**Hand-over after the visit: gluing plotter for die-cut board**

The customer is a small machine builder. It sells to display and packaging converters, one machine at a time, each fitted out for its buyer. It wants a gluing plotter: board lies on a table while a programmed head lays lines and dots of glue. It plans 40 a year. This is a middle-priced product, so cost counts, but not before reliability.

What the converters need:

- A gluing field of 1,400 x 850 mm and 1.7 m/s in both directions.
- Hot melt at 170 °C and cold vinyl glue, both in one job. Glue is refilled and drained without tools.
- One worker reloads one job while the next is glued. Two sheets of up to 600 x 450 mm lie side by side, in stacks up to 30 mm. They are located without tools, at any angle.
- Free access to the table from the front and both sides. Working height 800 to 1,050 mm. The table carries 500 N.
- Glue within 1 mm of the programmed line.

The worker stands beside the machine as it runs. If it touches someone at the front edge at full speed, it must stop itself and push with no more than 75 N. Stop functions are to reach performance level d of EN ISO 13849-1, and the electrics follow EN 60204-1.

The site gives 230 V single phase, up to 4.5 kW, and air at 6 bar. The workshop is dry, with paper dust.

The machine has 2.3 m of width and 1.8 m of depth, under a 2.9 m ceiling. Some buyers have only a goods lift, so it must stay under 500 kg.

# The design

**What the brief really loads**

The glue forces are nothing. The loads come from moving a head at 1.7 m/s, from 500 N on the table, and from people standing within reach. I allow 5 kg for the head with both glue valves and its share of hose. Three open sides decide the layout.

**Holding the head from one side**

A bridge on two rails would be stiffest: for the same span and load it sags a sixteenth as much as a cantilever. But its front rail and end carriage stand where the worker loads. A table that moves under a fixed bridge needs about 1.07 m of table plus 0.85 m of travel, which breaks the 1.8 m depth.

So a beam cantilevers from a carriage along the rear edge. It is S235 tube, 70 wide, 40 high, with a 4 mm wall. With 49 N at the front of the field, 965 mm from the root, it bends 49 x 965³ / (3 x 210,000 x 204,000), about 0.35 mm. That hardly moves a glue line.

The melter cannot ride along. Its 27 kg would add about 1.9 mm of sag, and 270 N at 10 m/s², more than the Y drive's rated force. It stands behind the cabinet and feeds the head through a heated hose.

**Carrying the beam's moment**

Beam, bumper and head put about 116 N m on the carriage (13 kg at 0.53 m, 5 kg at 0.99 m). Two size 15 ball rails take it, one on top of a folded steel support and one on its rear face. About 120 mm apart, they see about 1 kN from it, shared by two blocks each; the top rail also bears the weight. A second rail on top has no room, because the belt wheels fill the space behind the first.

The support is 4 mm steel with eleven ribs, mostly 180 mm apart. It is folded in two lengths, and the rails lie on a bed of steel-filled epoxy that takes up the fold's error and the step at the seam. The carriage is an inverted L of milled 6061.

The price is a short wheelbase. The blocks stand 77 mm apart along the travel and the nozzle is up to 990 mm out, so any give at the blocks grows thirteenfold.

**Two belts, one pulley size**

Both axes use 36-tooth pulleys of 5 mm pitch, 180 mm a turn, behind 5:1 planetary reducers. At 1.7 m/s the motors turn at 2,833 rpm, within their 3,000.

- X: 750 W, 2.39 N m. Force is 2.39 x 5 x 0.95 / 0.02865, or about 395 N rated, 1,180 N peak. The moving mass, rotor included, acts like 41.5 kg and asks about 210 N at 5 m/s².
- Y: 400 W, 1.27 N m, giving 210 N rated and 630 N peak. It asks about 125 N at 10 m/s², drag included.

The X belt is 25 mm wide, the Y belt 16. One Y strand returns inside the beam. Each idler runs on two 6201 bearings. With both X strands tensioned to half the peak, that pair carries about 1.2 kN.

**Passing over the sheet stops**

The stops must hold at any angle without tools, so they stand on switchable magnets, five to a station and 80 mm high. The table is therefore ferritic stainless 430, 3 mm thick; the usual 304 would not hold them.

A powered vertical axis could lift the nozzle over each stop, at the cost of another drive on the beam's end. I jet the glue instead, from 97 mm above the table, 17 mm over the stops. By hand the hot gun goes 35 mm lower, for programs that steer round them. The beam's front end is the tighter place: the bumper passes only 4 mm above a stop.

**Touching someone at full speed**

A sprung shell at the beam's tip slides 90 mm either way. It trips two safety sensors after 4 mm. In 15 ms of reaction the beam runs 26 mm. Its 60 J then need 60 / 1,180 N = 51 mm of peak braking, so it stops in 81 mm. The springs push with 20 N at the middle and 54 N at the end.

**Getting glue and current to the head**

The hose bundle is 36 mm thick. The drag chain behind the support bends at 67 mm, less than two hose diameters, so it carries cables only. The hose climbs a steel boom and hangs in a free loop. The leads of the Y and bumper sensors run inside the beam to a box on the carriage.

Heaters take 3.0 kW, drives 1.15 kW and the 24 V supply 0.12 kW, 4.27 kW in all by their ratings.

**Making forty a year**

Nothing at this volume pays for dies. The frame is 40 x 40 x 3 tube, sawn, jig-drilled and welded. A solid 20 mm steel bed under the table would weigh about 300 kg by itself. Skins and panels are laser cut. No fold is longer than 1,210 mm, so a small press brake does them all; longer lips are welded on as flat strips. Most carriage and head pieces are milled. Only the ABS bumper shell needs a mould, a simple vacuum-forming one. Guides, gearmotors, pulleys, glue guns, melter, magnets and, but for one small circuit board, the electrics are bought.

**Building and reaching it again**

The frame is welded and coated first. The guide support drops in from above, so the beam under the hood is bolted on afterwards. Rails, X drive and carriage follow, then the cantilever as a bench-built unit, then head, wiring, skins, table, hood and boom. The X belt is tensioned from above with its guard on, the Y belt through a notch in the bumper. A rear panel opens the cabinet to most of its electrics. The X servo drive sits behind the connector plate, which comes off only after the melter, and the panel beyond it only after melter and pump.

**Check against the brief**

- Field: met for each glue, 1,400 x 850. The cold nozzle sits 28 and 18 mm from the hot one, so a job with both misses it, at 1,372 x 832.
- Speed: met by calculation, 1.7 m/s on both axes.
- 170 °C: gun, hose and melter are heated; their losses at full flow have to be worked out. The bare gun can burn and needs a guard.
- Two sheets of 600 x 450 in 30 mm stacks: met where they lie square, 1,200 x 450 mm. Missed at any angle: turned to their widest, two need 1,500 mm of field. Travel of 1,528 x 868 mm would cure both misses: is it worth a longer frame and beam to the buyer? Magnet grip on 3 mm sheet is to be tested.
- Access and height: met, three sides open, table at 930 mm.
- 500 N on the table: met for strength. At mid-span of one bearer it gives 50 MPa, of S235's 235, and at most 3.5 mm of sag. Midway between bearers the sheet takes 83 MPa, of at least 205, over a 438 mm strip.
- Glue within 1 mm: to be tested. At 1.7 m/s, 0.6 ms of scatter in valve or jet uses it all, and twist of support and carriage comes on top. As a 30 mm stack shrinks, a jet slower than 51 m/s lands over 1 mm off, so the controller must correct for height.
- Contact stop: 54 N by calculation, but the 81 mm stop leaves only 9 mm of the bumper's stroke. That margin and the shell's own blow are to be tested. The blow needs a soft cover first: 0.5 kg at 1.7 m/s brings 0.7 J, and the springs' 20 N leave 55 of the 75 N to stop it. That takes at least 13 mm of give, which bare ABS hasn't. The shell is 348 mm wide, so it leads the beam's right side by 92 mm and the hose clamp on the left by 90, more than the 81 mm stop; at 310 mm it would lead by only 73 and 71. Full-speed clearance is missed behind it: anything reaching there can be struck, and the rest of the beam has no sensor. X speed must be limited until a risk assessment settles this, so reloading beside a head at full speed is missed too. Light grids along the three open sides must slow both axes to a speed and push that the assessment finds safe, before a hand reaches the beam; their distance and room have to be worked out. Reloading then goes on beside a slowed head, not a fast one: the shell reaches 234 mm right of the hot nozzle, but two 600 mm sheets in the field lie at most 200 apart.
- Performance level d: two-channel inputs and two contactors in series; to be verified. The contactors only cut power; braking hangs on quick-stop inputs with no stated level, so the new drives must brake to level d. The safety relay's three inputs are taken, and neither it nor the drives watch speed or push: the grids need a safety controller and drives that do. There is one emergency stop, on the left wall, far from someone at the right. The right wall needs another: its place and leads have to be worked out, and its input comes with the safety controller.
- EN 60204-1: the isolator's handle is at 605 mm, just above the 600 minimum; the rest is to be tested.
- Supply: 4.27 kW by the ratings, without the drives' losses and peaks, so 4.5 kW is to be tested. The drives' peak alone, 3.1 kW, must be kept for braking. Air: the valve takes 6 bar; what gun and pump need after the regulator isn't shown and must be worked out.
- Dust: the guide blocks have wipers, but the rear slot is open; to be tested.
- Glue service without tools: refilling is met for hot melt by a lid with a handle, though only 0.4 m above the floor. The melter's drain valve still needs a lever. The cold glue's can is screwed to the shelf, so it drains through a lever valve at its foot. That is 136 mm above the floor, and a low tray goes under it. The can still lacks a filler opening; refilling is to be tested with one.
- Space: met without the light grids, whose room is still open: 2,040 wide (2,072 with the second stop button), 1,587 deep, 2,557 high. With that button counted, even the bumper, pushed, stays within the width. The longer travel would add up to 128 mm of width and 18 of depth, and leave the grids 100 mm of the 2.3 m.
- Mass: budget 400 kg; the steelwork may add some 35 kg. Under 500 either way, to be weighed.
- Price: not costed; due before release.

One more weak spot: the X shock absorbers are rated at 60 J, exactly the coasting energy. They have no reserve if the motor is still pushing. That adds 1,180 N x 0.03 m = 35 J, so they must take 95 J; the guide blocks need checking for it. A thicker body would also need new lugs: these clear the blocks by only 1 mm as they slide onto the rail.

The model below lacks the grids with their controller and drives, the right-hand stop, the stronger absorbers, the soft cover, gun guard and glue fittings, and the longer travel. Next:

1. Work out and draw in grids, safety controller, new drives, right-hand stop, absorbers, soft cover, gun guard and glue fittings; release waits for them.
2. Ask the buyer about travel before releasing the frame.

design.py (build123d, millimetres) builds the pieces and their assembly, and ends with product, the parts list, where each made piece names the folder of its shop programs. Its other words: bodies: what moves as one, the first standing still; joins: how the copies of a body hold; joints: a tree, each at 0 in the pose drawn; stops: copies that meet at the end of a range; couples: gears, screws, belts and cables; followers: pushed along until they touch; springs: their two ends; cables: drawn only; order: each copy with the way it comes from, and how far; show: about six seconds of the product at work; carries: the load of its use; yearly: how many are made in a year; spec: the ratings, loads, sizes and flows of such a product; drives: what moves each axis; tools: tool points with their payload; unit: two parts of one bought reducer or screw. Part 1 of 5:

FILE: design.py
"""Two-axis gluing plotter: fixed magnetic table, cantilever beam, hot-melt and cold-glue head, hose boom."""

import functools
import math

from build123d import *


UP, DOWN, RIGHT, LEFT, BACK, FRONT = (0, 0, 1), (0, 0, -1), (1, 0, 0), (-1, 0, 0), (0, 1, 0), (0, -1, 0)
SIDES = (-1, 1)
CUT = Mode.SUBTRACT


def about(size, middle=0):
    return middle - size / 2, middle + size / 2


# Metric screws
FINE = {20: 1.5}
PITCH = {3: 0.5, 4: 0.7, 5: 0.8, 6: 1, 8: 1.25, 16: 2, **FINE}
CLEAR = {3: 3.4, 4: 4.5, 5: 5.5, 6: 6.6, 8: 9}
CAP_HEAD = {3: (5.5, 2.5), 4: (7, 3), 5: (8.5, 4), 6: (10, 5), 8: (13, 6)}  # diameter, key
BUTTON_HEAD = {3: (5.7, 1.65, 2), 4: (7.6, 2.2, 2.5), 5: (9.5, 2.75, 3), 6: (10.5, 3.3, 4), 8: (14, 4.4, 5)}  # diameter, height, key
FLAT_HEAD = {4: (8.96, 2.5), 5: (11.2, 3), 6: (13.44, 4)}  # diameter, key
HEX_HEAD = {5: (8, 3.5), 8: (13, 5.3)}  # across flats, height
CLINCH_HOLE = {4: 5.4, 5: 6.4}
WIDE_HOLE, THICK_WASHER_D, THICK_WASHER_T = 9, 17, 3  # an M6 between two weldments floats 1.5 each way under a DIN 7349 washer
RIVET_HOLE, RIVET_L = {4: 6, 5: 7, 6: 9}, {4: 9, 5: 10.5, 6: 12}  # rivet nuts, as set
DOWEL, LEAD_IN, POST_D, M4_DEPTH = 5, 0.4, 10, 10

# Body
WIDTH, DEPTH, WALL = 1980, 1370, 75
SKIRT_Z, TABLE_Z, HOOD_Z = 110, 930, 1140
HOUSING_DEPTH, HOOD_DEPTH, HOOD_LIP, APRON = 310, 160, 48, 50
SKIN_T, HOOD_T, TABLE_T, FLOOR_T, SEAM = 1.5, 2, 3, 2, 0.5
OUT_X, REAR_Y = WIDTH / 2, DEPTH / 2
IN_X, RISER_Y, LIP_Y = OUT_X - WALL, REAR_Y - HOUSING_DEPTH, REAR_Y - HOOD_DEPTH
CHEEK_Z = (HOOD_Z - HOOD_T + TABLE_Z + SEAM) / 2
BETWEEN = 2 * (IN_X - SEAM)  # length of what lies between the walls

# Axes: the beam's left face and the hot nozzle as they stand, and where their travel starts
BEAM_X, X_START, X_TRAVEL = -330, -685, 1400
NOZZLE_Y, Y_START, Y_TRAVEL = 145, -575, 850
NOZZLE_Z, GUN_DROP, GUN_LIFT = 1027, 35, 15  # lowered, the nozzle must be led round the sheet stops

# Tube frame
TUBE, TUBE_WALL, LIGHT_WALL = 40, 3, 2
HALF = TUBE / 2
FRAME_X = OUT_X - WALL / 2
SPAN = 2 * FRAME_X - TUBE
FRONT_LEG_Y, POST_Y, REAR_LEG_Y, HOOD_BEAM_Y = -650, 414, 663, LIP_Y + HOOD_T + HALF
LEG_Z, SILL_Z, MID_Z = 107, 140, 670
BEARER_Z, TOP_Z = TABLE_Z - TABLE_T - HALF, HOOD_Z - HOOD_T - HALF
SHORT_Y = (POST_Y + REAR_LEG_Y) / 2
BEARER_YS = (291, -585)
TABLE_SCREW_X, TABLE_LUG_XS, TABLE_LUG_Y = 899, (-740, 0, 740), 372
ROW = 9  # two rows of screws share a tube's face, this far from its middle
PANEL_XS = (-890, -300, 300, 890)
SKIN_YS, SKIN_ZS, SKIN_REAR_ZS = (-500, 220), (SILL_Z, MID_Z, BEARER_Z), (300, 1000)
BOSS_D, BOSS_L = 25, (WALL - TUBE) / 2 - SKIN_T
SLEEVE_D, SLEEVE_HOLE, SLEEVE_CHAMFER = 12, 12.1, 1  # where a bolt passes both walls of a tube; the welds lie in the chamfers, dressed flush

# Feet and low cross member
FOOT_D, FOOT_H, FOOT_STEM, FOOT_PLATE_T = 100, 30, 135, 20
CROSS, CROSS_Y, CROSS_Z, CROSS_PLATE_T, CROSS_BOLT = 60, -222, 147, 8, 46

# Cabinet
BACK_Y, CABINET_Y, FLOOR_Y, FLOOR_Z = REAR_LEG_Y + HALF, POST_Y - HALF, 540, SILL_Z + HALF + FLOOR_T
ROOF_Y, ROOF_Z = 607, MID_Z - HALF
SERVICE_Z, SERVICE_X, SERVICE_W, SERVICE_PITCH = 122, 532.5, 763, 360
SERVICE_H = MID_Z - SEAM - SERVICE_Z
SERVICE_ROWS = (SILL_Z - SERVICE_Z, MID_Z - ROW - SERVICE_Z)
INLET_W, INLET_SCREW_X = 300, 130
FAN_X, FAN_Z, FAN, FAN_CUT, FAN_PITCH = 782, 400, 128, 93, 110
ISOLATOR_AT, MAINS_AT, AIR_AT, AIR_LEADS_AT = (-95, 605), (-95, 400), (80, 560), (20, 560)  # the isolator's handle stands at a height to EN 60204-1
MELTER_LEADS_X, MELTER_LEADS_ZS, VALVE_LEADS_AT = -90, (185, 215, 245), (-8, 340)
LEAD_OUTLETS = [(MELTER_LEADS_X, z) for z in MELTER_LEADS_ZS] + [VALVE_LEADS_AT]
UNIT_FLANGE, INLET_FLANGE, UNIT_THREAD = (64, 48), (75, 60), 9  # across, between the holes; depth of thread

# Control plate
CONTROL_W, CONTROL_H, CONTROL_T, CONTROL_R, CONTROL_Y, CONTROL_Z = 210, 345, 2, 18, 528, 910
CONTROL_SCREWS = [(a * 97, b * 113) for a in SIDES for b in SIDES]
BUTTON_PITCH, BUTTON_ROWS, COLLAR_H, DIAL_AT, DIAL_TICKS = 49, (112, 44), 22, (0, -110), (24, 34)

# Guide support: v runs back from the top rail, w up from the support's top
RAIL_Y, SUPPORT_Z, SUPPORT_T, SUPPORT_R = 415, 975, 4, 5
SUPPORT_FRONT, SUPPORT_REAR = CABINET_Y - SUPPORT_T - RAIL_Y, 116
SUPPORT_END = IN_X - 2
SUPPORT_SEAM = 60  # folded in two lengths to suit the brake
SUPPORT_RAIL_Y = RAIL_Y + SUPPORT_REAR + HALF
SUPPORT_SCREW_XS, SUPPORT_PIN_XS = (-850, -430, -40, 130, 490, 850), (-790, 790)
RIB_PITCH = 180
RIB_XS = (-907, *(SUPPORT_SEAM + RIB_PITCH * k for k in range(-4, 5)), 909)
PAD_W, PAD_T = 82, 6  # doublers under both belt wheels
STRIP_T, STRIP_H, STRIP_SCREW_Z = 3, 88, 957
STRIP_SCREW_XS = [215 * k for k in range(-4, 5)]
GUARD_T, GUARD_W, GUARD_END, GUARD_PAD, GUARD_VS = 3, 40, 907, 90, (33, 75, 115)
KEY_SLOT, SPANNER_NOTCH = 9, 44  # the X belt is set from above, with the guard on
GUARD_POSTS = [(400 * k, 103) for k in range(-2, 3)]

# Ball guides, size 15. Each X rail is set straight to a dial gauge, the second from the carriage, on a bed of steel-filled epoxy
# that takes up the fold's error and the step at the seam; the bed is left out
RAIL_W, RAIL_H, RAIL_PITCH, RAIL_SEAT = 15, 12.5, 60, 7.2
BLOCK_W, BLOCK_L, BLOCK_H, BLOCK_HOLES, BLOCK_PLAY = 34, 57, 24, 26, 0.01
X_RAIL_L, X_RAIL_X, X_RAIL_SCREWS, SIDE_RAIL_W = 1740, 30, 29, -30
Y_RAIL_L, Y_RAIL_SCREWS = 1110, 19

# Belts and wheels, HTD 5M
TEETH, BELT_PITCH, BELT_T, RATIO = 36, 5, 1.7, 5
GROOVE_D, GROOVE_DEPTH, GROOVE_FLARE, TIP_R = 3.2, 2.2, 6, 0.48
WHEEL_D, FLANGE_D, FLANGE_T, HUB_D, CAP_T, CAP_HOLE = 56.15, 62, 2, 36, 5, 7
WHEEL_R = WHEEL_D / 2
X_BELT_W, X_PULLEY_W, X_WHEEL_X, X_WHEEL_V, X_BELT_Z = 25, 27, 862, 66, 994.5
Y_BELT_W, Y_PULLEY_W, Y_WHEEL_X, Y_PULLEY_V, Y_IDLER_Y = 16, 20, 1.5, 195, -610
BEARING_BORE, BEARING_D, BEARING_W, BEARING_SHOULDER = 12, 32, 10, 2  # 6201
IDLER_BORE, AXLE_D = BEARING_D - 0.02, BEARING_BORE - 0.01  # N7 for the turning ring, g6 for the standing one
CIRCLIP_D, CIRCLIP_GROOVE = 33.7, 1.3  # DIN 472
AXLE_DS, AXLE_COLLAR, AXLE_SEAT = (26, 17, 8.5), 3, 10  # collar, shoulder and bore
WASHER_T, NUT_T, NUT_NOSE, TENSION_SLOT = 4, 12, 26, 21
TENSION_W = -SUPPORT_T - PAD_T - NUT_T / 2

# Gearmotors
X_GEAR = dict(size=80, pilot=60, circle=70, screw=6, shaft=20, length=40, collar=4, key=(6, 22), end=6, gears=60, adapter=35,
              motor=135, motor_pilot=70, motor_circle=90, motor_screw=5, motor_shaft=19, face=SUPPORT_Z - SUPPORT_T - PAD_T)
Y_GEAR = dict(size=60, pilot=40, circle=52, screw=5, shaft=14, length=35, collar=5, key=(5, 14), end=5, gears=30, adapter=35,
              motor=108, motor_pilot=50, motor_circle=70, motor_screw=4, motor_shaft=14, face=1032)
MOTOR_SHAFT_L, MOTOR_FLANGE, PILOT_H, PLUG_L = 30, 8, 3, 12

# Carriage: x from the beam's left face, v as on the support
CARRIAGE_XS, CARRIAGE_T, BACK_T, BACK_Z = (-42, 110), 12, 16, 896
CARRIAGE_Z = Y_GEAR["face"] - CARRIAGE_T
CARRIAGE_MID = sum(CARRIAGE_XS) / 2
BACK_V = SUPPORT_REAR + BLOCK_H
X_BLOCK_XS, X_BLOCK_SINK = (-5, 72), 7.5
BACK_SCREW_XS, BACK_PIN_XS, BACK_SINK = (-12, 34, 80), (11, 57), 8.5
X_CLAMP_XS, X_CLAMP_Z, X_CLAMP_T = (-5, 20, 45), 1011.5, 8
X_CLAMP_V = X_WHEEL_V - WHEEL_R
FLAG_W, FLAG_H, FLAG_XS = 44, 12, (CARRIAGE_MID - 8, CARRIAGE_MID + 8)
ROOT_T, ROOT_VS = 8, (-25, 233)
ROOT_SCREWS = [(x, -8 + 45 * k) for x in (-33, 98) for k in range(4)]
ROOT_PINS = [(-33, 14.5), (-33, 104.5)]
BEAM_EARTH_AT = (80, 200)
LEAD_XS, LEAD_V = (52, 56, 60, 64), 170  # where the sensor leads leave the beam

# End stops, switches and drag chain
OVERRUN, TRIP = 10, 5  # beyond the working field: to the buffer, and to the limit sensor
# X at full speed brings 60 J with payload and rotor: 2 kN over a shock absorber's stroke, and 5 kN sideways on a guide block.
X_BUFFER_D, X_BUFFER_L, X_BUFFER_STROKE, X_BUFFER_CAP, X_BUFFER_Z = 20, 105, 30, 10, 912
LUG_SIZE, LUG_SETBACK = (20, 48, 30), 8
X_RUNOUT = OVERRUN + X_BUFFER_STROKE
X_STOP_XS = [end + x + s * (X_RUNOUT + X_BUFFER_CAP + LUG_SETBACK) for s, end, x in zip(SIDES, (X_START, X_START + X_TRAVEL), CARRIAGE_XS)]
X_SWITCH_XS, X_SWITCH_Z, X_SWITCH_HOLE_Z = (X_START + CARRIAGE_MID - FLAG_W / 2 - TRIP, X_START + X_TRAVEL + CARRIAGE_MID + FLAG_W / 2 + TRIP), 890, 845
Y_FLAG_Y, Y_FLAG_Z, Y_FLAG_W, Y_FLAG_T, Y_SWITCH_X, LEAD_HOLE, SENSE_GAP = 65, 1050, 22, 3, 12, (48, 250), 2
Y_FLAG_SCREW_YS, Y_SWITCH_YS = about(9, Y_FLAG_Y), about(Y_TRAVEL + Y_FLAG_W + 2 * TRIP, Y_START + Y_TRAVEL / 2 + Y_FLAG_Y)
SWITCH_T, SWITCH_L, SWITCH_HOLES, GROMMET_HOLE = 8, 24, (10, 18), 20
Y_SWITCH_SCREWS = [(Y_SWITCH_X, y - s * u, 0) for s, y in zip(SIDES, Y_SWITCH_YS) for u in SWITCH_HOLES]
CHAIN_XS, CHAIN_Z, CHAIN_T, CHAIN_V, CHAIN_SCREW_Z = (44, 104), 850, 4, 138, 906
LINK, LINK_HOLES, CHAIN_FIXED_X = 26, (40, 52), X_START + X_TRAVEL / 2 + CHAIN_XS[0]
ROOF_XS = [CHAIN_FIXED_X + 100 + 30 * k for k in range(5)]  # a grommet for each cable of the chain
BOX_XS, BOX_Z, BOX_T = (54, 94), 874, 16

# Beam: x from its left face
BEAM_W, BEAM_H, BEAM_WALL, BEAM_YS = 70, 40, 4, (-574, 573)
BEAM_Z = Y_GEAR["face"] + ROOT_T
AXIS_Z = BEAM_Z + BEAM_H / 2
COVER_X, COVER_Y, COVER_LIP, TIP_Y = -35, -637, 17.5, -648  # the bumper's rim passes in front of the cover
COVER_SCREWS = [(x, y) for x in (15, 55) for y in [510 - 205 * k for k in range(6)] + [-566]]
NOSE_T, NOSE_Y = 10, -540
NOSE_NOTCH = (48, COVER_Y)  # room for the bumper's stroke
TRAY_SCREWS = [(30, 340 - 205 * k) for k in range(5)]

# Bumper: sizes from its middle
# It trips after 4. From 1700 mm/s the beam runs 26 in the 15 ms of sensors, relay and drive, and 51 under peak braking: 81 in all.
BUMPER_W, BUMPER_H, BUMPER_D, BUMPER_R, BUMPER_EDGE, BUMPER_WALL = 348, 130, 45, 16, 7, 2  # leads beam and hose clamp by its whole stroke
BUMPER_X, BUMPER_Z, BUMPER_STROKE = -12, 1079, 90
NOTCH_XS, NOTCH_DEPTH, NOTCH_R = (-36, 98), 22, 4  # in the lower wall; a spanner reaches the Y tension screw through it
MOUNT_W, MOUNT_TOP, MOUNT_T, MOUNT_SCREW_XS, BUMPER_LEAD_AT = 120, 30, 4, (-24, 38), (45, -27)
GUIDE_T, GUIDE_L, GUIDE_ZS, GUIDE_NECK, GUIDE_SCREWS = 20, 110, (3, 55), 16, [(-40, 20), (40, 20)]
ROD_D, ROD_ZS, ROD_PLAY, ROD_PIN_D, ROD_PIN_L = 10, (-11, 46), 0.2, 3, 13
SEAT_D, SEAT_T, SEAT_BORE = 18, 2, 14
CARRIER_T, BRIDGE_W, SENSE_ZS = 1.5, 8, (10, 30)
EAR_X, SEAT_X = GUIDE_L / 2 + BUMPER_STROKE, GUIDE_NECK / 2 + SEAT_T
WEB_Y = -(GUIDE_T + SWITCH_T + SENSE_GAP)
# Each spring holds the middle with 20 N, against up to 18 N of inertia at peak drive, and gives 54 N at the stroke's end.
SPRING_D, SPRING_WIRE, SPRING_COILS, SPRING_FREE, SPRING_FITTED = 14.2, 1.2, 26, 190, EAR_X - SEAT_X

# Head: x from the beam's left face, y from the hot nozzle
Y_BLOCK_YS, Y_CLAMP_YS, Y_CLAMP_L = (87, 213), (128, 172), 65
SADDLE_L, SADDLE_H, SADDLE_T, SADDLE_NECK, SADDLE_SEAT, NECK_END = 196, 37, 8, 16, 3.8, 186
STRIKER_T, STRIKER_L = 6, 22
SADDLE_Y = sum(Y_BLOCK_YS) / 2
# Y at full speed brings 13 J with payload. A buffer takes that in 16, which leaves 12 of rail beyond the block.
Y_BUFFER_L, Y_STOP_SIZE, Y_STOP_SCREWS, Y_STOP_SINK = 25, (23, 36, 14), about(13), 6  # the belt's teeth pass over stop and buffer
Y_STOP_YS = about(Y_TRAVEL + SADDLE_L + 2 * (OVERRUN + Y_BUFFER_L), Y_START + Y_TRAVEL / 2 + SADDLE_Y)
PLATE_X, PLATE_T, PLATE_YS, PLATE_ZS = -BLOCK_H - SADDLE_NECK, 8, (33, 135), (1043, 1322)
PLATE_SCREW_YS, PLATE_SCREW_Z, TOE_Z = (45, 85, 125), 1056, 1055
GUN_X, GUN_W, GUN_H, HOSE_Y, HOSE_D = -72, 32, 80, 105, 36
SLIDE_Y, SLIDE_W, SLIDE_H, SLIDE_T, SLIDE_SUNK, SLIDE_FOOT, SLIDE_SCREWS, INSULATOR_T = 63, 22, 54, 13, 2, 12, (22, 48), 4
SLIDE_Z = NOZZLE_Z + GUN_H + INSULATOR_T
GUN_SCREW_XS = (-10, 4)
STEM_Y, STEM_L = 22, 54
GLUE_BORE, NOZZLE_BORE = 6, 0.6
RING_T, RING_SCREW, HOSE_END_Z, HOSE_END_L = 16, 23, 56, 275
PEN_X, PEN_Y, PEN_Z, PEN_D, PEN_L, HOLDER_Z, HOLDER_T, HOLDER_YS = -44, 18, 1196, 18, 120, 1271, 12, (42, 54)
PEN_SEAT, PEN_COLLAR_D, PEN_COLLAR_H = PEN_D + 0.2, 28, 8
LANCE_D, LANCE_L, NEEDLE_D, NEEDLE_SEAT = 5, PEN_Z - NOZZLE_Z, 1.2, 2.4
SHIELD_T, SHIELD_YS, SHIELD_ZS, SHIELD_SCREWS = 0.8, (8, 48), (1030, 1120), [(41, 1076), (41, 1110)]

# Boom
BOOM_W, BOOM_D, BOOM_T, BOOM_R = 80, 38, 2, 135
MAST_Y, MAST_Z, MAST_L, ARM_L, ARM_ANGLE, TAIL_L = 725, 1090, 780, 780, 45, 25
BASE_W, BASE_T, BASE_FRONT = 200, 6, 528
BASE_Z = HOOD_Z + BASE_T
BASE_SCREW_X, BASE_SCREW_YS = 90, (543, 657)
BOOM_POST_Y, TIE_Z, GUSSET_Y, GUSSET_D, GUSSET_FOOT = 557, 1465, 631, 32, 95
HOSE_DEPTH = BOOM_D - BOOM_T - HOSE_D / 2 - SEAM
TIE_W, TIE_T, TIES_MAST, TIES_ARM = 7.6, 1.5, (120, 660), (230, 720)  # cable ties that hold the hose
LIP_SCREW_X, LIP_SCREWS_MAST, LIP_SCREWS_ARM = 30, (40, 700), (30, 760)

# Sheet stops and blanks: each station's place, turn, blank length, and the stops (along, across, turn)
STOP_W, STOP_L, MAGNET_H, STOP_H = 50, 58, 55, 80
BLANK_W, BLANK_T, BLANKS = 450, 5, 5
BLANK_END = [(0, 80), (42, 116), (88, 118), (88, 160), (44, 161), (0, 198), (2, 205), (-15, BLANK_W / 2)]
STOP_AT = BLANK_W / 2 + STOP_L / 2 + SEAM
STATIONS = [((-244, -97), 1.7, 577, [(-502, STOP_AT, 0), (-239, STOP_AT, 0), (STOP_L / 2 + SEAM, -12, -90), (-145, -STOP_AT, 180), (-422, -STOP_AT, 180)]),
            ((103, -137), 181.5, 669, [(-566, STOP_AT, 0), (-108, STOP_AT, 0), (STOP_L / 2 + SEAM, 2, -90), (-98, -STOP_AT, 180), (-573, -STOP_AT, 180)])]

# Electrical plate, seen from the rear
GEAR_X, GEAR_Z, GEAR_W, GEAR_H, GEAR_T = -395, 405, 640, 440, 2
GEAR_SCREWS = [(x, y) for x in (-240, 0, 240) for y in (-205, 205)]
GEAR_ROW, DIN_X, DIN_L, DUCT_W, DUCT_H, DUCT_PITCH = 115, 110, 400, 60, 80, 20
DUCT_X, DUCT_L = 100, 400  # it ends short of the drives, whose air comes from below
DIN_SCREWS = [(DIN_X + k * 180, s * GEAR_ROW) for s in SIDES for k in (-1, 0, 1)]
DUCT_SCREWS = [(DUCT_X + k * 170, 0) for k in (-1, 0, 1)]
DEVICES = {  # x, row, width, height, depth
    "X servo drive": (-280, 1, 60, 150, 160), "Y servo drive": (-200, 1, 45, 150, 150),
    "Motion controller": (20, 1, 100, 100, 85), "IO module": (120, 1, 70, 100, 80), "Safety relay": (200, 1, 45, 100, 115), "Router": (260, 1, 35, 110, 90),
    "Terminal group": (-60, -1, 50, 50, 48), "Heater breaker": (0, -1, 36, 85, 75), "Circuit breaker": (40, -1, 36, 85, 75), "Mains filter": (100, -1, 45, 100, 75),
    "Contactor-1": (160, -1, 45, 80, 90), "Contactor-2": (220, -1, 45, 80, 90), "Power supply": (280, -1, 55, 125, 115)}
RESISTOR_XS, EAR_PITCH, EAR_T = (-142, -108), 162, 3
BOARD_W, BOARD_H, BOARD_T, BOARD_AT, BOARD_LIFT = 80, 60, 1.6, (-200, -110), 8
BOARD_HOLES = [(a * 35, b * 25) for a in SIDES for b in SIDES]
BOARD_TERMINAL = (20, 24)
EARTH_AT, FLOOR_EARTHS, INLET_EARTH_AT, PANEL_EARTH_Z, LOCK_T = (-110, -170), [(-300, 560), (720, 560)], (-130, 300), 200, 0.7

# Glue supply, in the open on a shelf behind the cabinet
SHELF_XS, SHELF_YS, SHELF_Z, SHELF_T, SHELF_RIM = (-50, 660), (REAR_LEG_Y - HALF, 855), SILL_Z - HALF, 3, 40
GLUE_Y, MELTER_X, MELTER_W, MELTER_D, MELTER_H, MANIFOLD_H = 772, 190, 460, 150, 270, 150
PUMP_X, CAN_SIZE, GLUE_FOOT_T = 540, (165, 135, 240), 3
OUTLET_Y, OUTLET_Z, CUFF_L = 785, SHELF_Z + MANIFOLD_H + 4, 120
MELTER_OUTLET = (-MELTER_X, OUTLET_Y - GLUE_Y, MANIFOLD_H)
MELTER_HOLES = [(a * 220, b * 45) for a in SIDES for b in SIDES]
PUMP_HOLES = [(a * 94, b * 45) for a in SIDES for b in SIDES]

STAND = Rot(0, 0, 90)
SUPPORT = Pos(0, RAIL_Y, SUPPORT_Z)
CARRIAGE = Pos(BEAM_X, RAIL_Y, 0)
BEAM = Pos(BEAM_X, 0, BEAM_Z)
HEAD = Pos(BEAM_X, NOZZLE_Y, 0)
GUN = HEAD * Pos(GUN_X, 0, NOZZLE_Z)
BUMPER = Pos(BEAM_X + BUMPER_X, TIP_Y - MOUNT_T, BUMPER_Z)
X_DRIVE = Pos(X_WHEEL_X, RAIL_Y + X_WHEEL_V, X_GEAR["face"]) * Rot(0, 0, 180)
Y_DRIVE = CARRIAGE * Pos(Y_WHEEL_X, Y_PULLEY_V, Y_GEAR["face"])
X_IDLER = SUPPORT * Pos(-X_WHEEL_X, X_WHEEL_V, 0) * Rot(0, 0, 180)
Y_IDLER = BEAM * Pos(Y_WHEEL_X, Y_IDLER_Y, 0) * Rot(0, 0, -90)
TOP_RAIL = SUPPORT * Pos(X_RAIL_X, 0, 0)
SIDE_RAIL = SUPPORT * Pos(X_RAIL_X, SUPPORT_REAR, SIDE_RAIL_W) * Rot(-90, 0, 0)
Y_RAIL = Plane((BEAM_X, 0, AXIS_Z), BACK, LEFT).location
BOOM = Pos(0, MAST_Y, MAST_Z)
CONTROL = Plane((-OUT_X - CONTROL_T, CONTROL_Y, CONTROL_Z), FRONT, LEFT).location
GEAR = Plane((GEAR_X, CABINET_Y + BOSS_L + GEAR_T, GEAR_Z), LEFT, BACK).location
X_STOPS = [Pos(x, RAIL_Y + SUPPORT_REAR, X_BUFFER_Z) * Rot(0, turn, 0) for x, turn in zip(X_STOP_XS, (180, 0))]
X_SWITCHES = [Plane((x, RAIL_Y + SUPPORT_REAR, X_SWITCH_Z), DOWN, BACK).location for x in X_SWITCH_XS]
Y_SWITCHES = [BEAM * Plane((Y_SWITCH_X, y, -SKIN_T), way, DOWN).location for y, way in zip(Y_SWITCH_YS, (BACK, FRONT))]
Y_STOPS = [BEAM * Plane((0, y, BEAM_H / 2), LEFT, way).location for y, way in zip(Y_STOP_YS, (BACK, FRONT))]
BUMPER_SWITCHES = [BUMPER * Plane((0, -GUIDE_T, z), RIGHT, FRONT).location for z in SENSE_ZS]
CHAIN_ENDS = [Pos(CHAIN_FIXED_X, RAIL_Y + CHAIN_V, MID_Z + HALF), CARRIAGE * Pos(CHAIN_XS[0], CHAIN_V, CHAIN_Z) * Rot(180, 0, 0)]
FEET = [(s * FRAME_X, y) for s in SIDES for y in (FRONT_LEG_Y, REAR_LEG_Y)]
SKIN_SPOTS = [(y, z) for z in SKIN_ZS for y in SKIN_YS]
REAR_SPOTS = [(REAR_LEG_Y, z) for z in SKIN_REAR_ZS]
STACKS = [Pos(*at, TABLE_Z) * Rot(0, 0, turn) for at, turn, _, _ in STATIONS]
STOPS = [stack * Pos(u, v, 0) * Rot(0, 0, turn) for stack, station in zip(STACKS, STATIONS) for u, v, turn in station[3]]


# Features that many pieces share; each works on the part that is being built

def on_face(spots, out):
    """Places at these spots, their z pointing out of the face."""
    return [Plane(origin=spot, z_dir=out).location for spot in spots]


def block(xs, ys, zs, mode=Mode.ADD):
    with Locations((sum(xs) / 2, sum(ys) / 2, sum(zs) / 2)):
        Box(abs(xs[1] - xs[0]), abs(ys[1] - ys[0]), abs(zs[1] - zs[0]), mode=mode)


def disc(d, z0, z1, at=(0, 0), mode=Mode.ADD):
    with Locations((*at, (z0 + z1) / 2)):
        Cylinder(d / 2, abs(z1 - z0), mode=mode)


def boss(spots, out, d, length):
    with Locations(*on_face(spots, out)):
        Cylinder(d / 2, length, align=(Align.CENTER, Align.CENTER, Align.MIN))


def drill(spots, out, d, depth):
    if spots:
        with Locations(*on_face(spots, out)):
            Cylinder(d / 2, depth, align=(Align.CENTER, Align.CENTER, Align.MAX), mode=CUT)


def tap_blind(spots, out, m, depth):
    drill(spots, out, m, depth)
    drill(spots, out, round(m - PITCH[m], 1), depth + 2 * PITCH[m])


def countersink(spots, m, hole):
    with Locations(*spots):
        CounterSinkHole(hole / 2, FLAT_HEAD[m][0] / 2, counter_sink_angle=90)


def hexagon(flats, z0, z1, at=(0, 0), mode=Mode.ADD):
    with BuildSketch(Plane.XY.offset(z0)) as outline:
        with Locations(at):
            RegularPolygon(flats / 2, 6, major_radius=False)
    extrude(outline.sketch, z1 - z0, mode=mode)


def prism(plane, corners, length, both=False, mode=Mode.ADD):
    with BuildSketch(plane) as outline:
        Polygon(*corners, align=None)
    extrude(outline.sketch, length / 2 if both else length, dir=plane.z_dir, both=both, mode=mode)


def turned(profile):
    """A body of revolution about z through (radius, z)."""
    with BuildSketch(Plane.XZ) as outline:
        Polygon(*profile, align=None)
    revolve(outline.sketch, Axis.Z)


def tube(plane, ends, w=TUBE, h=TUBE, wall=TUBE_WALL):
    """Hollow section to EN 10219, along the plane's normal."""
    with BuildSketch(plane.offset(ends[0])) as outline:
        RectangleRounded(w, h, 2 * wall)
        RectangleRounded(w - 2 * wall, h - 2 * wall, wall, mode=CUT)
    extrude(outline.sketch, ends[1] - ends[0])


def fold(plane, ends, path, t, r):
    """Sheet with square bends of inner radius r, along the plane's normal. The path follows one face; the metal lies to its left."""
    near = [Vector(p) for p in path]
    normals = [(b - a).normalized().rotate(Axis.Z, 90) * t for a, b in zip(near, near[1:])]
    far = [near[0] + normals[0], *(p + a + b for p, a, b in zip(near[1:], normals, normals[1:])), near[-1] + normals[-1]]
    with BuildSketch(plane.offset(ends[0])) as outline:
        Polygon(*[(p.X, p.Y) for p in near + far[::-1]], align=None)
        for k in range(1, len(near) - 1):
            inner, outer = (far[k], near[k]) if normals[k - 1].cross(normals[k]).Z > 0 else (near[k], far[k])
            fillet(outline.vertices().sort_by_distance(inner)[0], r)
            fillet(outline.vertices().sort_by_distance(outer)[0], r + t)
    extrude(outline.sketch, ends[1] - ends[0], dir=plane.z_dir)


def bolt_circle(d, z, at=(0, 0)):
    return [(at[0] + a * d / math.sqrt(8), at[1] + b * d / math.sqrt(8), z) for a in SIDES for b in SIDES]


def square(pitch):
    return [(a * pitch / 2, b * pitch / 2, 0) for a in SIDES for b in SIDES]


def block_holes(middles):
    """The four holes of each guide block: along the rail, across it."""
    return [(m + a * BLOCK_HOLES / 2, b * BLOCK_HOLES / 2) for m in middles for a in SIDES for b in SIDES]


def rail_holes(count, middle=0):
    return [middle + (k - (count - 1) / 2) * RAIL_PITCH for k in range(count)]


# Frame

def make_front_leg():
    with BuildPart() as leg:
        tube(Plane.XY, (0, BEARER_Z + HALF - LEG_Z))
    return leg.part


def make_rear_leg():
    with BuildPart() as leg:
        tube(Plane.XY, (0, TOP_Z + HALF - LEG_Z))
        drill([(HALF, 0, z - LEG_Z) for z in SKIN_REAR_ZS], RIGHT, SLEEVE_HOLE, TUBE)
    return leg.part


def make_housing_post():
    with BuildPart() as post:
        tube(Plane.XY, (0, TOP_Z - SILL_Z))
    return post.part


def make_side_sill():
    with BuildPart() as sill:
        tube(Plane.ZX, (FRONT_LEG_Y + HALF, REAR_LEG_Y - HALF))
        drill([(HALF, y, 0) for y in SKIN_YS], RIGHT, SLEEVE_HOLE, TUBE)
        bolts = [(HALF, CROSS_Y + s * CROSS_BOLT, 0) for s in SIDES]
        drill(bolts, RIGHT, CLEAR[8], TUBE)
        drill(bolts, RIGHT, 16, TUBE_WALL)
    return sill.part


def make_side_rail():
    with BuildPart() as rail:
        tube(Plane.ZX, (FRONT_LEG_Y + HALF, CABINET_Y))
        drill([(HALF, y, 0) for y in SKIN_YS], RIGHT, SLEEVE_HOLE, TUBE)
    return rail.part


def make_short_rail():
    with BuildPart() as rail:
        tube(Plane.ZX, about(REAR_LEG_Y - POST_Y - TUBE))
        drill([(0, HOOD_BEAM_Y - SHORT_Y, HALF)], UP, RIVET_HOLE[6], TUBE_WALL)
    return rail.part


def make_front_sill():
    with BuildPart() as sill:
        tube(Plane.YZ, about(SPAN))
        drill([(x, -HALF, 0) for x in PANEL_XS], FRONT, RIVET_HOLE[5], TUBE_WALL)
    return sill.part


def make_front_rail():
    with BuildPart() as rail:
        tube(Plane.YZ, about(SPAN))
        drill([(x, -HALF, 0) for x in PANEL_XS], FRONT, RIVET_HOLE[5], TUBE_WALL)
        drill([(x, -HALF, 0) for x in SUPPORT_SCREW_XS], FRONT, 14, TUBE)  # the driver's way to the support's rear screws
    return rail.part


def service_screw_xs():
    return [s * x for s in SIDES for x in (INLET_SCREW_X, SERVICE_X - SERVICE_PITCH, SERVICE_X, SERVICE_X + SERVICE_PITCH)]


def make_rear_sill():
    with BuildPart() as sill:
        tube(Plane.YZ, about(SPAN))
        drill([(x, HALF, 0) for x in service_screw_xs()], BACK, RIVET_HOLE[5], TUBE_WALL)
    return sill.part


def make_rear_rail():
    with BuildPart() as rail:
        tube(Plane.YZ, about(SPAN))
        drill([(x, HALF, -ROW) for x in service_screw_xs()] + [(x, HALF, ROW) for x in PANEL_XS], BACK, RIVET_HOLE[5], TUBE_WALL)
    return rail.part


def make_top_rail():
    with BuildPart() as rail:
        tube(Plane.YZ, about(SPAN))
        drill([(x, HALF, s * ROW) for x in PANEL_XS for s in SIDES], BACK, RIVET_HOLE[5], TUBE_WALL)
        drill([(s * BASE_SCREW_X, BASE_SCREW_YS[1] - REAR_LEG_Y, HALF) for s in SIDES], UP, SLEEVE_HOLE, TUBE)
    return rail.part


def make_front_support_rail():
    with BuildPart() as rail:
        tube(Plane.YZ, about(SPAN))
        drill([(x, -HALF, -ROW) for x in PANEL_XS], FRONT, RIVET_HOLE[5], TUBE_WALL)
        drill([(x, -HALF, ROW) for x in SUPPORT_SCREW_XS], FRONT, RIVET_HOLE[6], TUBE_WALL)
        drill([(x, -HALF, ROW) for x in SUPPORT_PIN_XS], FRONT, 4, TUBE_WALL)
    return rail.part


def make_rear_support_rail():
    with BuildPart() as rail:
        tube(Plane.YZ, about(SPAN))
        drill([(x, -HALF, 0) for x in SUPPORT_SCREW_XS], FRONT, RIVET_HOLE[6], TUBE_WALL)
        drill([(CHAIN_FIXED_X + x, RAIL_Y + CHAIN_V - SUPPORT_RAIL_Y, HALF) for x in LINK_HOLES], UP, RIVET_HOLE[4], TUBE_WALL)
    return rail.part


def make_table_bearer():
    with BuildPart() as bearer:
        tube(Plane.YZ, about(SPAN))
        drill([(s * TABLE_SCREW_X, 0, HALF) for s in SIDES], UP, RIVET_HOLE[4], TUBE_WALL)
    return bearer.part


def make_hood_beam():
    with BuildPart() as beam:
        tube(Plane.YZ, about(SPAN + 2 * TUBE))
        ends = [(s * FRAME_X, 0, HALF) for s in SIDES]
        drill([(s * BASE_SCREW_X, BASE_SCREW_YS[0] - HOOD_BEAM_Y, HALF) for s in SIDES], UP, SLEEVE_HOLE, TUBE)
        drill(ends, UP, CLEAR[6], TUBE)
        drill(ends, UP, 14, TUBE_WALL)
    return beam.part


def make_foot_plate():
    with BuildPart() as plate:
        with BuildSketch():
            RectangleRounded(TUBE, TUBE, 2 * TUBE_WALL)
            Circle(16 / 2, mode=CUT)
        extrude(amount=-FOOT_PLATE_T)
    return plate.part


def make_cross_member():
    with BuildPart() as member:
        tube(Plane.YZ, about(SPAN - 2 * CROSS_PLATE_T), CROSS, CROSS, LIGHT_WALL)
        drill([(0, 0, -CROSS / 2)], DOWN, 4.5, LIGHT_WALL)  # vent
    return member.part


def make_cross_plate():
    with BuildPart() as plate:
        with BuildSketch(Plane.YZ):
            RectangleRounded(2 * CROSS_BOLT + 30, CROSS + 10, 4)
            with Locations(*[(s * CROSS_BOLT, SILL_Z - CROSS_Z) for s in SIDES]):
                Circle(8 / 2, mode=CUT)
        extrude(amount=CROSS_PLATE_T / 2, both=True)
    return plate.part


# Skins, table and hood

def boss_marks(way):
    """The strokes of a cross under each boss of an outer skin; way is -1 on the right skin."""
    reach = BOSS_D / 2 + 5
    return [[(way * y + s * u, z - TABLE_Z + s * v) for s in SIDES] for y, z in SKIN_SPOTS + REAR_SPOTS for u, v in ((reach, 0), (0, reach))]


def make_left_skin():
    """Outer face at x = 0, table level at z = 0."""
    bend, low, high = 2 * SKIN_T, SKIRT_Z - TABLE_Z, HOOD_Z - HOOD_T - TABLE_Z
    front, rear, relief = bend - REAR_Y, REAR_Y - bend, 2
    with BuildPart() as skin:
        with BuildSketch(Plane.YZ):
            Polygon((front, low), (rear, low), (rear, high), (RISER_Y, high), (RISER_Y, -bend), (front, -bend), align=None)
            with Locations((RISER_Y - relief / 2, -bend)):
                SlotOverall(3 * relief, relief, rotation=90, mode=CUT)
            with Locations((CONTROL_Y, CONTROL_Z - TABLE_Z)):
                RectangleRounded(CONTROL_W - 44, CONTROL_H - 60, 10, mode=CUT)
                with Locations(*CONTROL_SCREWS):
                    Circle(CLINCH_HOLE[4] / 2, mode=CUT)
        extrude(amount=SKIN_T)
        fold(Plane.ZX, (front, RISER_Y - relief), [(-bend - 1, 0), (0, 0), (0, WALL)], SKIN_T, SKIN_T)
        fold(Plane.XY, (low, -bend), [(0, front + 1), (0, -REAR_Y), (WALL, -REAR_Y)], SKIN_T, SKIN_T)
        fold(Plane.XY, (low, high), [(WALL, REAR_Y), (0, REAR_Y), (0, rear - 1)], SKIN_T, SKIN_T)
        block((2 * bend, WALL), (-REAR_Y, front), (-SKIN_T, 0))  # the flanges close the corner
        block((2 * bend, WALL), (-REAR_Y, SKIN_T - REAR_Y), (-bend, -SKIN_T - SEAM))
    return skin.part


def make_right_skin():
    with BuildPart() as skin:
        add(mirror(make_left_skin(), Plane.YZ, mode=Mode.PRIVATE))
        block((-SKIN_T, 0), about(CONTROL_W, CONTROL_Y), about(CONTROL_H, CONTROL_Z - TABLE_Z))  # no controls on this side
    return skin.part


def make_inner_skin():
    with BuildPart() as skin:
        block(about(SKIN_T), (SKIN_T + SEAM - REAR_Y, RAIL_Y + SUPPORT_FRONT - SEAM), (SKIRT_Z - TABLE_Z, -SKIN_T - SEAM))
        with BuildSketch(Plane.YZ):
            with Locations(*[(y, 0) for y in (*BEARER_YS, sum(BEARER_YS) / 2)]):
                RectangleRounded(TUBE + 4, 2 * (TABLE_T + TUBE + 2), 4)
            with Locations((CROSS_Y, SKIRT_Z - TABLE_Z)):
                RectangleRounded(CROSS + 3, 2 * (CROSS_Z - SKIRT_Z) + CROSS + 3, 4)
            with Locations(*[(y, z - TABLE_Z) for y, z in SKIN_SPOTS]):
                Circle(WIDE_HOLE / 2)
        extrude(amount=SKIN_T, both=True, mode=CUT)
    return skin.part


def make_tapped_boss():
    with BuildPart() as piece:
        disc(BOSS_D, 0, BOSS_L)
        disc(6, 0, BOSS_L, mode=CUT)
    return piece.part


def make_skin_spacer():
    with BuildPart() as spacer:
        disc(BOSS_D, 0, BOSS_L)
        disc(WIDE_HOLE, 0, BOSS_L, mode=CUT)
    return spacer.part


def make_crush_sleeve():
    with BuildPart() as sleeve:
        disc(SLEEVE_D, 0, TUBE)
        chamfer(sleeve.edges().filter_by(GeomType.CIRCLE), SLEEVE_CHAMFER)
        disc(WIDE_HOLE, 0, TUBE, mode=CUT)
    return sleeve.part


def make_table_top():
    with BuildPart() as top:
        block(about(BETWEEN), (-REAR_Y, RAIL_Y + SUPPORT_FRONT - SEAM), (-TABLE_T, 0))
        countersink([(s * TABLE_SCREW_X, y, 0) for s in SIDES for y in BEARER_YS] + [(x, TABLE_LUG_Y, 0) for x in TABLE_LUG_XS], 4, 5)
    return top.part


def make_table_apron():
    with BuildPart() as apron:  # longer than the brake, so welded on and ground flush
        block(about(BETWEEN), (0, TABLE_T), (-APRON, -TABLE_T))
    return apron.part


def make_hood_top():
    """The rear edge lies at y = 0."""
    with BuildPart() as top:
        block(about(WIDTH), (-HOUSING_DEPTH, 0), (-HOOD_T, 0))
        block(about(2 * IN_X), (-HOUSING_DEPTH, -HOOD_DEPTH), (-HOOD_T, 0), CUT)
        fillet(top.edges().filter_by(Axis.Z), 2)
        drill([(s * BASE_SCREW_X, y - REAR_Y, 0) for s in SIDES for y in BASE_SCREW_YS], UP, CLEAR[6], HOOD_T)
    return top.part


def make_hood_front_lip():
    with BuildPart() as lip:  # longer than the brake, so welded on and ground flush
        block(about(BETWEEN), (0, HOOD_T), (-HOOD_LIP, -HOOD_T))
    return lip.part


def make_hood_rear_lip():
    with BuildPart() as lip:
        block(about(BETWEEN), (0, HOOD_T), (TOP_Z + SEAM - HOOD_Z, -HOOD_T))
        drill([(x, 0, TOP_Z + ROW - HOOD_Z) for x in PANEL_XS], FRONT, CLEAR[5], HOOD_T)
    return lip.part


def make_right_cheek():
    """Closes the raised end of the wall toward the table and the front."""
    with BuildPart() as cheek:
        fold(Plane.XY, about(HOOD_Z - HOOD_T - TABLE_Z - SEAM), [(0, LIP_Y - RISER_Y), (0, 0), (WALL - SKIN_T - SEAM, 0)], HOOD_T, HOOD_T)
    return cheek.part


def make_left_cheek():
    with BuildPart() as cheek:
        add(mirror(make_right_cheek(), Plane.YZ, mode=Mode.PRIVATE))
    return cheek.part


def make_blue_strip():
    with BuildPart() as strip:
        block(about(BETWEEN), (-STRIP_T, 0), (SEAM, STRIP_H))
        drill([(x, 0, STRIP_SCREW_Z - TABLE_Z) for x in STRIP_SCREW_XS], BACK, CLEAR[4], STRIP_T)
    return strip.part


def button_spots():
    """Yellow, red, white, blue, green; the mushroom stop has the first place of the upper row."""
    return [(k * BUTTON_PITCH, row) for row in BUTTON_ROWS for k in (-1, 0, 1)][1:]


def dial_ticks():
    turns = [math.radians(18 * k) for k in range(11)]
    return [[(DIAL_AT[0] + r * math.cos(a), DIAL_AT[1] + r * math.sin(a)) for r in DIAL_TICKS] for a in turns]


def make_control_plate():
    with BuildPart() as plate:
        with BuildSketch():
            RectangleRounded(CONTROL_W, CONTROL_H, CONTROL_R)
            for spots, d in ((CONTROL_SCREWS, CLEAR[4]), ([(-BUTTON_PITCH, BUTTON_ROWS[0])], 22.3), (button_spots(), 16.2), ([DIAL_AT], 10.3)):  # IEC 60947-5-1 holes
                with Locations(*spots):
                    Circle(d / 2, mode=CUT)
        extrude(amount=-CONTROL_T)
        with BuildSketch():
            with Locations(DIAL_AT), PolarLocations(sum(DIAL_TICKS) / 2, len(dial_ticks()), 0, 180, endpoint=True):
                Rectangle(DIAL_TICKS[1] - DIAL_TICKS[0], 0.2)
        extrude(amount=-0.3, mode=CUT)
    return plate.part


# Cabinet panels

def front_panel_screws():
    return [(x, z) for x in PANEL_XS for z in (SILL_Z, MID_Z, BEARER_Z - ROW)]


def fan_screws():
    return [(s * FAN_X + a * FAN_PITCH / 2, FAN_Z + b * FAN_PITCH / 2) for s in SIDES for a in SIDES for b in SIDES]


def make_front_panel():
    with BuildPart() as panel:
        block(about(SPAN - 2), (-SKIN_T, 0), (0, BEARER_Z - SEAM - SERVICE_Z))
        for s in SIDES:
            block(about(FAN_CUT, s * FAN_X), (-SKIN_T, 0), about(FAN_CUT, FAN_Z - SERVICE_Z), CUT)
        drill([(x, 0, z - SERVICE_Z) for x, z in front_panel_screws()], BACK, CLEAR[5], SKIN_T)
        drill([(x, 0, z - SERVICE_Z) for x, z in fan_screws()], BACK, CLEAR[4], SKIN_T)
    return panel.part


def make_rear_panel():
    with BuildPart() as panel:
        block(about(BETWEEN), (0, SKIN_T), (SEAM, TOP_Z - MID_Z - SEAM))
        drill([(x, 0, z) for x in PANEL_XS for z in (ROW, TOP_Z - MID_Z - ROW)], FRONT, CLEAR[5], SKIN_T)
    return panel.part


def make_service_panel():
    with BuildPart() as panel:
        block(about(SERVICE_W), (0, SKIN_T), (0, SERVICE_H))
        drill([(k * SERVICE_PITCH, 0, z) for k in (-1, 0, 1) for z in SERVICE_ROWS], FRONT, CLEAR[5], SKIN_T)
        drill([(0, 0, PANEL_EARTH_Z - SERVICE_Z)], FRONT, 6, SKIN_T)
    return panel.part


def inlet_screws():
    return [(x + u, z + v) for (x, z), flange in ((ISOLATOR_AT, UNIT_FLANGE), (MAINS_AT, INLET_FLANGE), (AIR_AT, UNIT_FLANGE)) for u, v, _ in square(flange[1])]


def make_connector_plate():
    with BuildPart() as plate:
        block(about(INLET_W), (0, SKIN_T), (0, SERVICE_H))
        drill([(s * INLET_SCREW_X, 0, z) for s in SIDES for z in SERVICE_ROWS], FRONT, CLEAR[5], SKIN_T)
        drill([(x, 0, z - SERVICE_Z) for x, z in inlet_screws()], FRONT, CLEAR[4], SKIN_T)
        drill([(x, 0, z - SERVICE_Z) for x, z in LEAD_OUTLETS], FRONT, GROMMET_HOLE, SKIN_T)
        for (x, z), d in ((ISOLATOR_AT, 46), (MAINS_AT, 46), (AIR_LEADS_AT, 14), (INLET_EARTH_AT, 6)):
            drill([(x, 0, z - SERVICE_Z)], FRONT, d, SKIN_T)
    return plate.part


def make_cabinet_floor():
    with BuildPart() as floor:
        block(about(SPAN - 12), (POST_Y - FLOOR_Y, REAR_LEG_Y - FLOOR_Y), (-FLOOR_T, 0))
        drill([(x, y - FLOOR_Y, 0) for x, y in FLOOR_EARTHS], UP, 6, FLOOR_T)
    return floor.part


def make_cabinet_roof():
    """Closes the cabinet between the guide support and the rear rail."""
    with BuildPart() as roof:
        block(about(SPAN - 12), (SUPPORT_RAIL_Y - ROOF_Y, REAR_LEG_Y - ROOF_Y), (-SKIN_T, 0))
        drill([(x, 0, 0) for x in ROOF_XS], UP, GROMMET_HOLE, SKIN_T)
    return roof.part


def shelf_screws():
    return [(MELTER_X + x, y) for x, y in MELTER_HOLES] + [(PUMP_X + x, y) for x, y in PUMP_HOLES]


def make_glue_shelf():
    """Welded under the rear sill; melter and pump stand on z = 0."""
    left, right = SHELF_XS
    with BuildPart() as shelf:
        fold(Plane.ZX, [y - GLUE_Y for y in SHELF_YS], [(-SHELF_RIM, left), (0, left), (0, right), (-SHELF_RIM, right)], SHELF_T, SHELF_T)
        drill([(x, y, 0) for x, y in shelf_screws()], UP, CLINCH_HOLE[5], SHELF_T)
    return shelf.part


def ear_screws():
    return [(x, GEAR_ROW + 10 + s * EAR_PITCH / 2) for x in (DEVICES["X servo drive"][0], DEVICES["Y servo drive"][0], *RESISTOR_XS) for s in SIDES]


def plate_nuts():
    return DIN_SCREWS + DUCT_SCREWS + ear_screws()


def board_screws():
    return [(BOARD_AT[0] + x, BOARD_AT[1] + y) for x, y in BOARD_HOLES]


def make_electrical_plate():
    with BuildPart() as plate:
        with BuildSketch():
            RectangleRounded(GEAR_W, GEAR_H, 5)
            for spots, d in ((GEAR_SCREWS, WIDE_HOLE), (plate_nuts(), CLINCH_HOLE[4]), (board_screws(), 4.2), ([EARTH_AT], 6)):
                with Locations(*spots):
                    Circle(d / 2, mode=CUT)
        extrude(amount=-GEAR_T)
    return plate.part


def make_gun_board():
    with BuildPart() as board:
        with BuildSketch():
            Rectangle(BOARD_W, BOARD_H)
            with Locations(*BOARD_HOLES):
                Circle(3.2 / 2, mode=CUT)
        extrude(amount=BOARD_T)
    return board.part


# Boom: the origin is the mast's foot, on its rear face

KNEE = Vector(-BOOM_R, MAST_L)
ARM_WAY = Vector(0, 1).rotate(Axis.Z, ARM_ANGLE)
ARM_OUT = Vector(1, 0).rotate(Axis.Z, ARM_ANGLE)
CROWN = KNEE + ARM_WAY * ARM_L

LIP_SEATS, TIE_SEATS = ([(Vector(0, z), Vector(1, 0)) for z in mast] + [(KNEE + ARM_OUT * BOOM_R + ARM_WAY * s, ARM_OUT) for s in arm]
                        for mast, arm in ((LIP_SCREWS_MAST, LIP_SCREWS_ARM), (TIES_MAST, TIES_ARM)))
HOSE_TIES = [Plane((0, at.X, at.Y), RIGHT, (0, out.X, out.Y)).location for at, out in TIE_SEATS]
UNDER_ARM = KNEE + ARM_OUT * (BOOM_R - BOOM_D)
BOOM_POST_L = MAST_Z + UNDER_ARM.Y + (MAST_Y + UNDER_ARM.X - BOOM_POST_Y) / math.tan(math.radians(ARM_ANGLE)) - BASE_Z
GUSSET_H = TIE_Z + 10 - BASE_Z
GUSSET_LEAN = math.degrees(math.atan2(GUSSET_FOOT - BOOM_T - HALF, GUSSET_H))


def boom_band(near, far):
    """The boom's side view between two depths under its outer face."""
    with BuildSketch(Plane.YZ) as band:
        with BuildLine():
            for r in (BOOM_R - near, BOOM_R - far):
                Line((r - BOOM_R, 0), KNEE + (r, 0))
                CenterArc(KNEE, r, 0, ARM_ANGLE)
                Line(KNEE + ARM_OUT * r, CROWN + ARM_OUT * r)
                CenterArc(CROWN, r, ARM_ANGLE, 180 - ARM_ANGLE)
                Line(CROWN - (r, 0), CROWN - (r, TAIL_L))
            Line((-near, 0), (-far, 0))
            Line(CROWN - (BOOM_R - near, TAIL_L), CROWN - (BOOM_R - far, TAIL_L))
        make_face()
    return band.sketch


def make_boom_cheek():
    with BuildPart() as cheek:
        extrude(boom_band(BOOM_T, BOOM_D), BOOM_T / 2, both=True)
    return cheek.part


def make_boom_floor():
    with BuildPart() as floor:
        extrude(boom_band(BOOM_D - BOOM_T, BOOM_D), BOOM_W / 2 - BOOM_T, both=True)
        with Locations(*[tie * Pos(s * (HOSE_D / 2 + 1.5), 0, -BOOM_D) for tie in HOSE_TIES for s in SIDES]):
            Box(3, TIE_W + 1, 4 * BOOM_T, mode=CUT)
    return floor.part


def make_boom_lip():
    with BuildPart() as lip:
        extrude(boom_band(0, BOOM_T), BOOM_W / 2 - LIP_SCREW_X, both=True)
        for at, out in LIP_SEATS:
            drill([(0, at.X, at.Y)], (0, out.X, out.Y), CLEAR[4], BOOM_T)
    return lip.part


def make_lip_post():
    with BuildPart() as post:
        disc(POST_D, 2 * BOOM_T - BOOM_D, 0)
        tap_blind([(0, 0, 0)], UP, 4, M4_DEPTH)
    return post.part


def make_mast_base():
    with BuildPart() as base:
        block(about(BASE_W), (BASE_FRONT - MAST_Y, -BOOM_D), (-BASE_T, 0))
        fillet(base.edges().filter_by(Axis.Z), 3)
        drill([(s * BASE_SCREW_X, y - MAST_Y, 0) for s in SIDES for y in BASE_SCREW_YS], UP, CLEAR[6], BASE_T)
    return base.part


def make_boom_post():
    with BuildPart() as post:
        tube(Plane.XY, (0, BOOM_POST_L + TUBE), wall=LIGHT_WALL)
        split(bisect_by=Plane((0, 0, BOOM_POST_L), z_dir=(0, ARM_OUT.X, ARM_OUT.Y)), keep=Keep.BOTTOM)
        drill([(0, HALF, 40), (0, HALF, TIE_Z - BASE_Z)], BACK, 4.5, LIGHT_WALL)  # vents for post and tie
    return post.part


def make_boom_tie():
    with BuildPart() as tie:
        tube(Plane.ZX, (0, MAST_Y - BOOM_D - BOOM_POST_Y - HALF), wall=LIGHT_WALL)
    return tie.part


def make_gusset_plate():
    high = TIE_Z - HALF - BASE_Z
    top = GUSSET_FOOT - high * math.tan(math.radians(GUSSET_LEAN))
    with BuildPart() as plate:
        prism(Plane.XZ, [(-GUSSET_FOOT, 0), (GUSSET_FOOT, 0), (top, high), (-top, high)], BOOM_T, both=True)
    return plate.part


def make_gusset_strip():
    with BuildPart() as strip:
        block((0, BOOM_T), about(GUSSET_D - 2 * BOOM_T), (0, GUSSET_H / math.cos(math.radians(GUSSET_LEAN))))
    return strip.part


# Sheet stops and the work

def make_stop_block():
    high = STOP_H - MAGNET_H
    with BuildPart() as stop:
        with BuildSketch():
            RectangleRounded(STOP_W, STOP_L, 2)
        extrude(amount=high)
        with Locations((0, 0, high)):
            CounterBoreHole(CLEAR[8] / 2, 7, 8.5)
    return stop.part


def blank(length):
    half = BLANK_END + [(-length, BLANK_W / 2)]
    with BuildPart() as card:
        prism(Plane.XY, half + [(u, -v) for u, v in half[::-1]], BLANK_T)
    return card.part


def make_short_blank():
    return blank(STATIONS[0][2])


def make_long_blank():
    return blank(STATIONS[1][2])
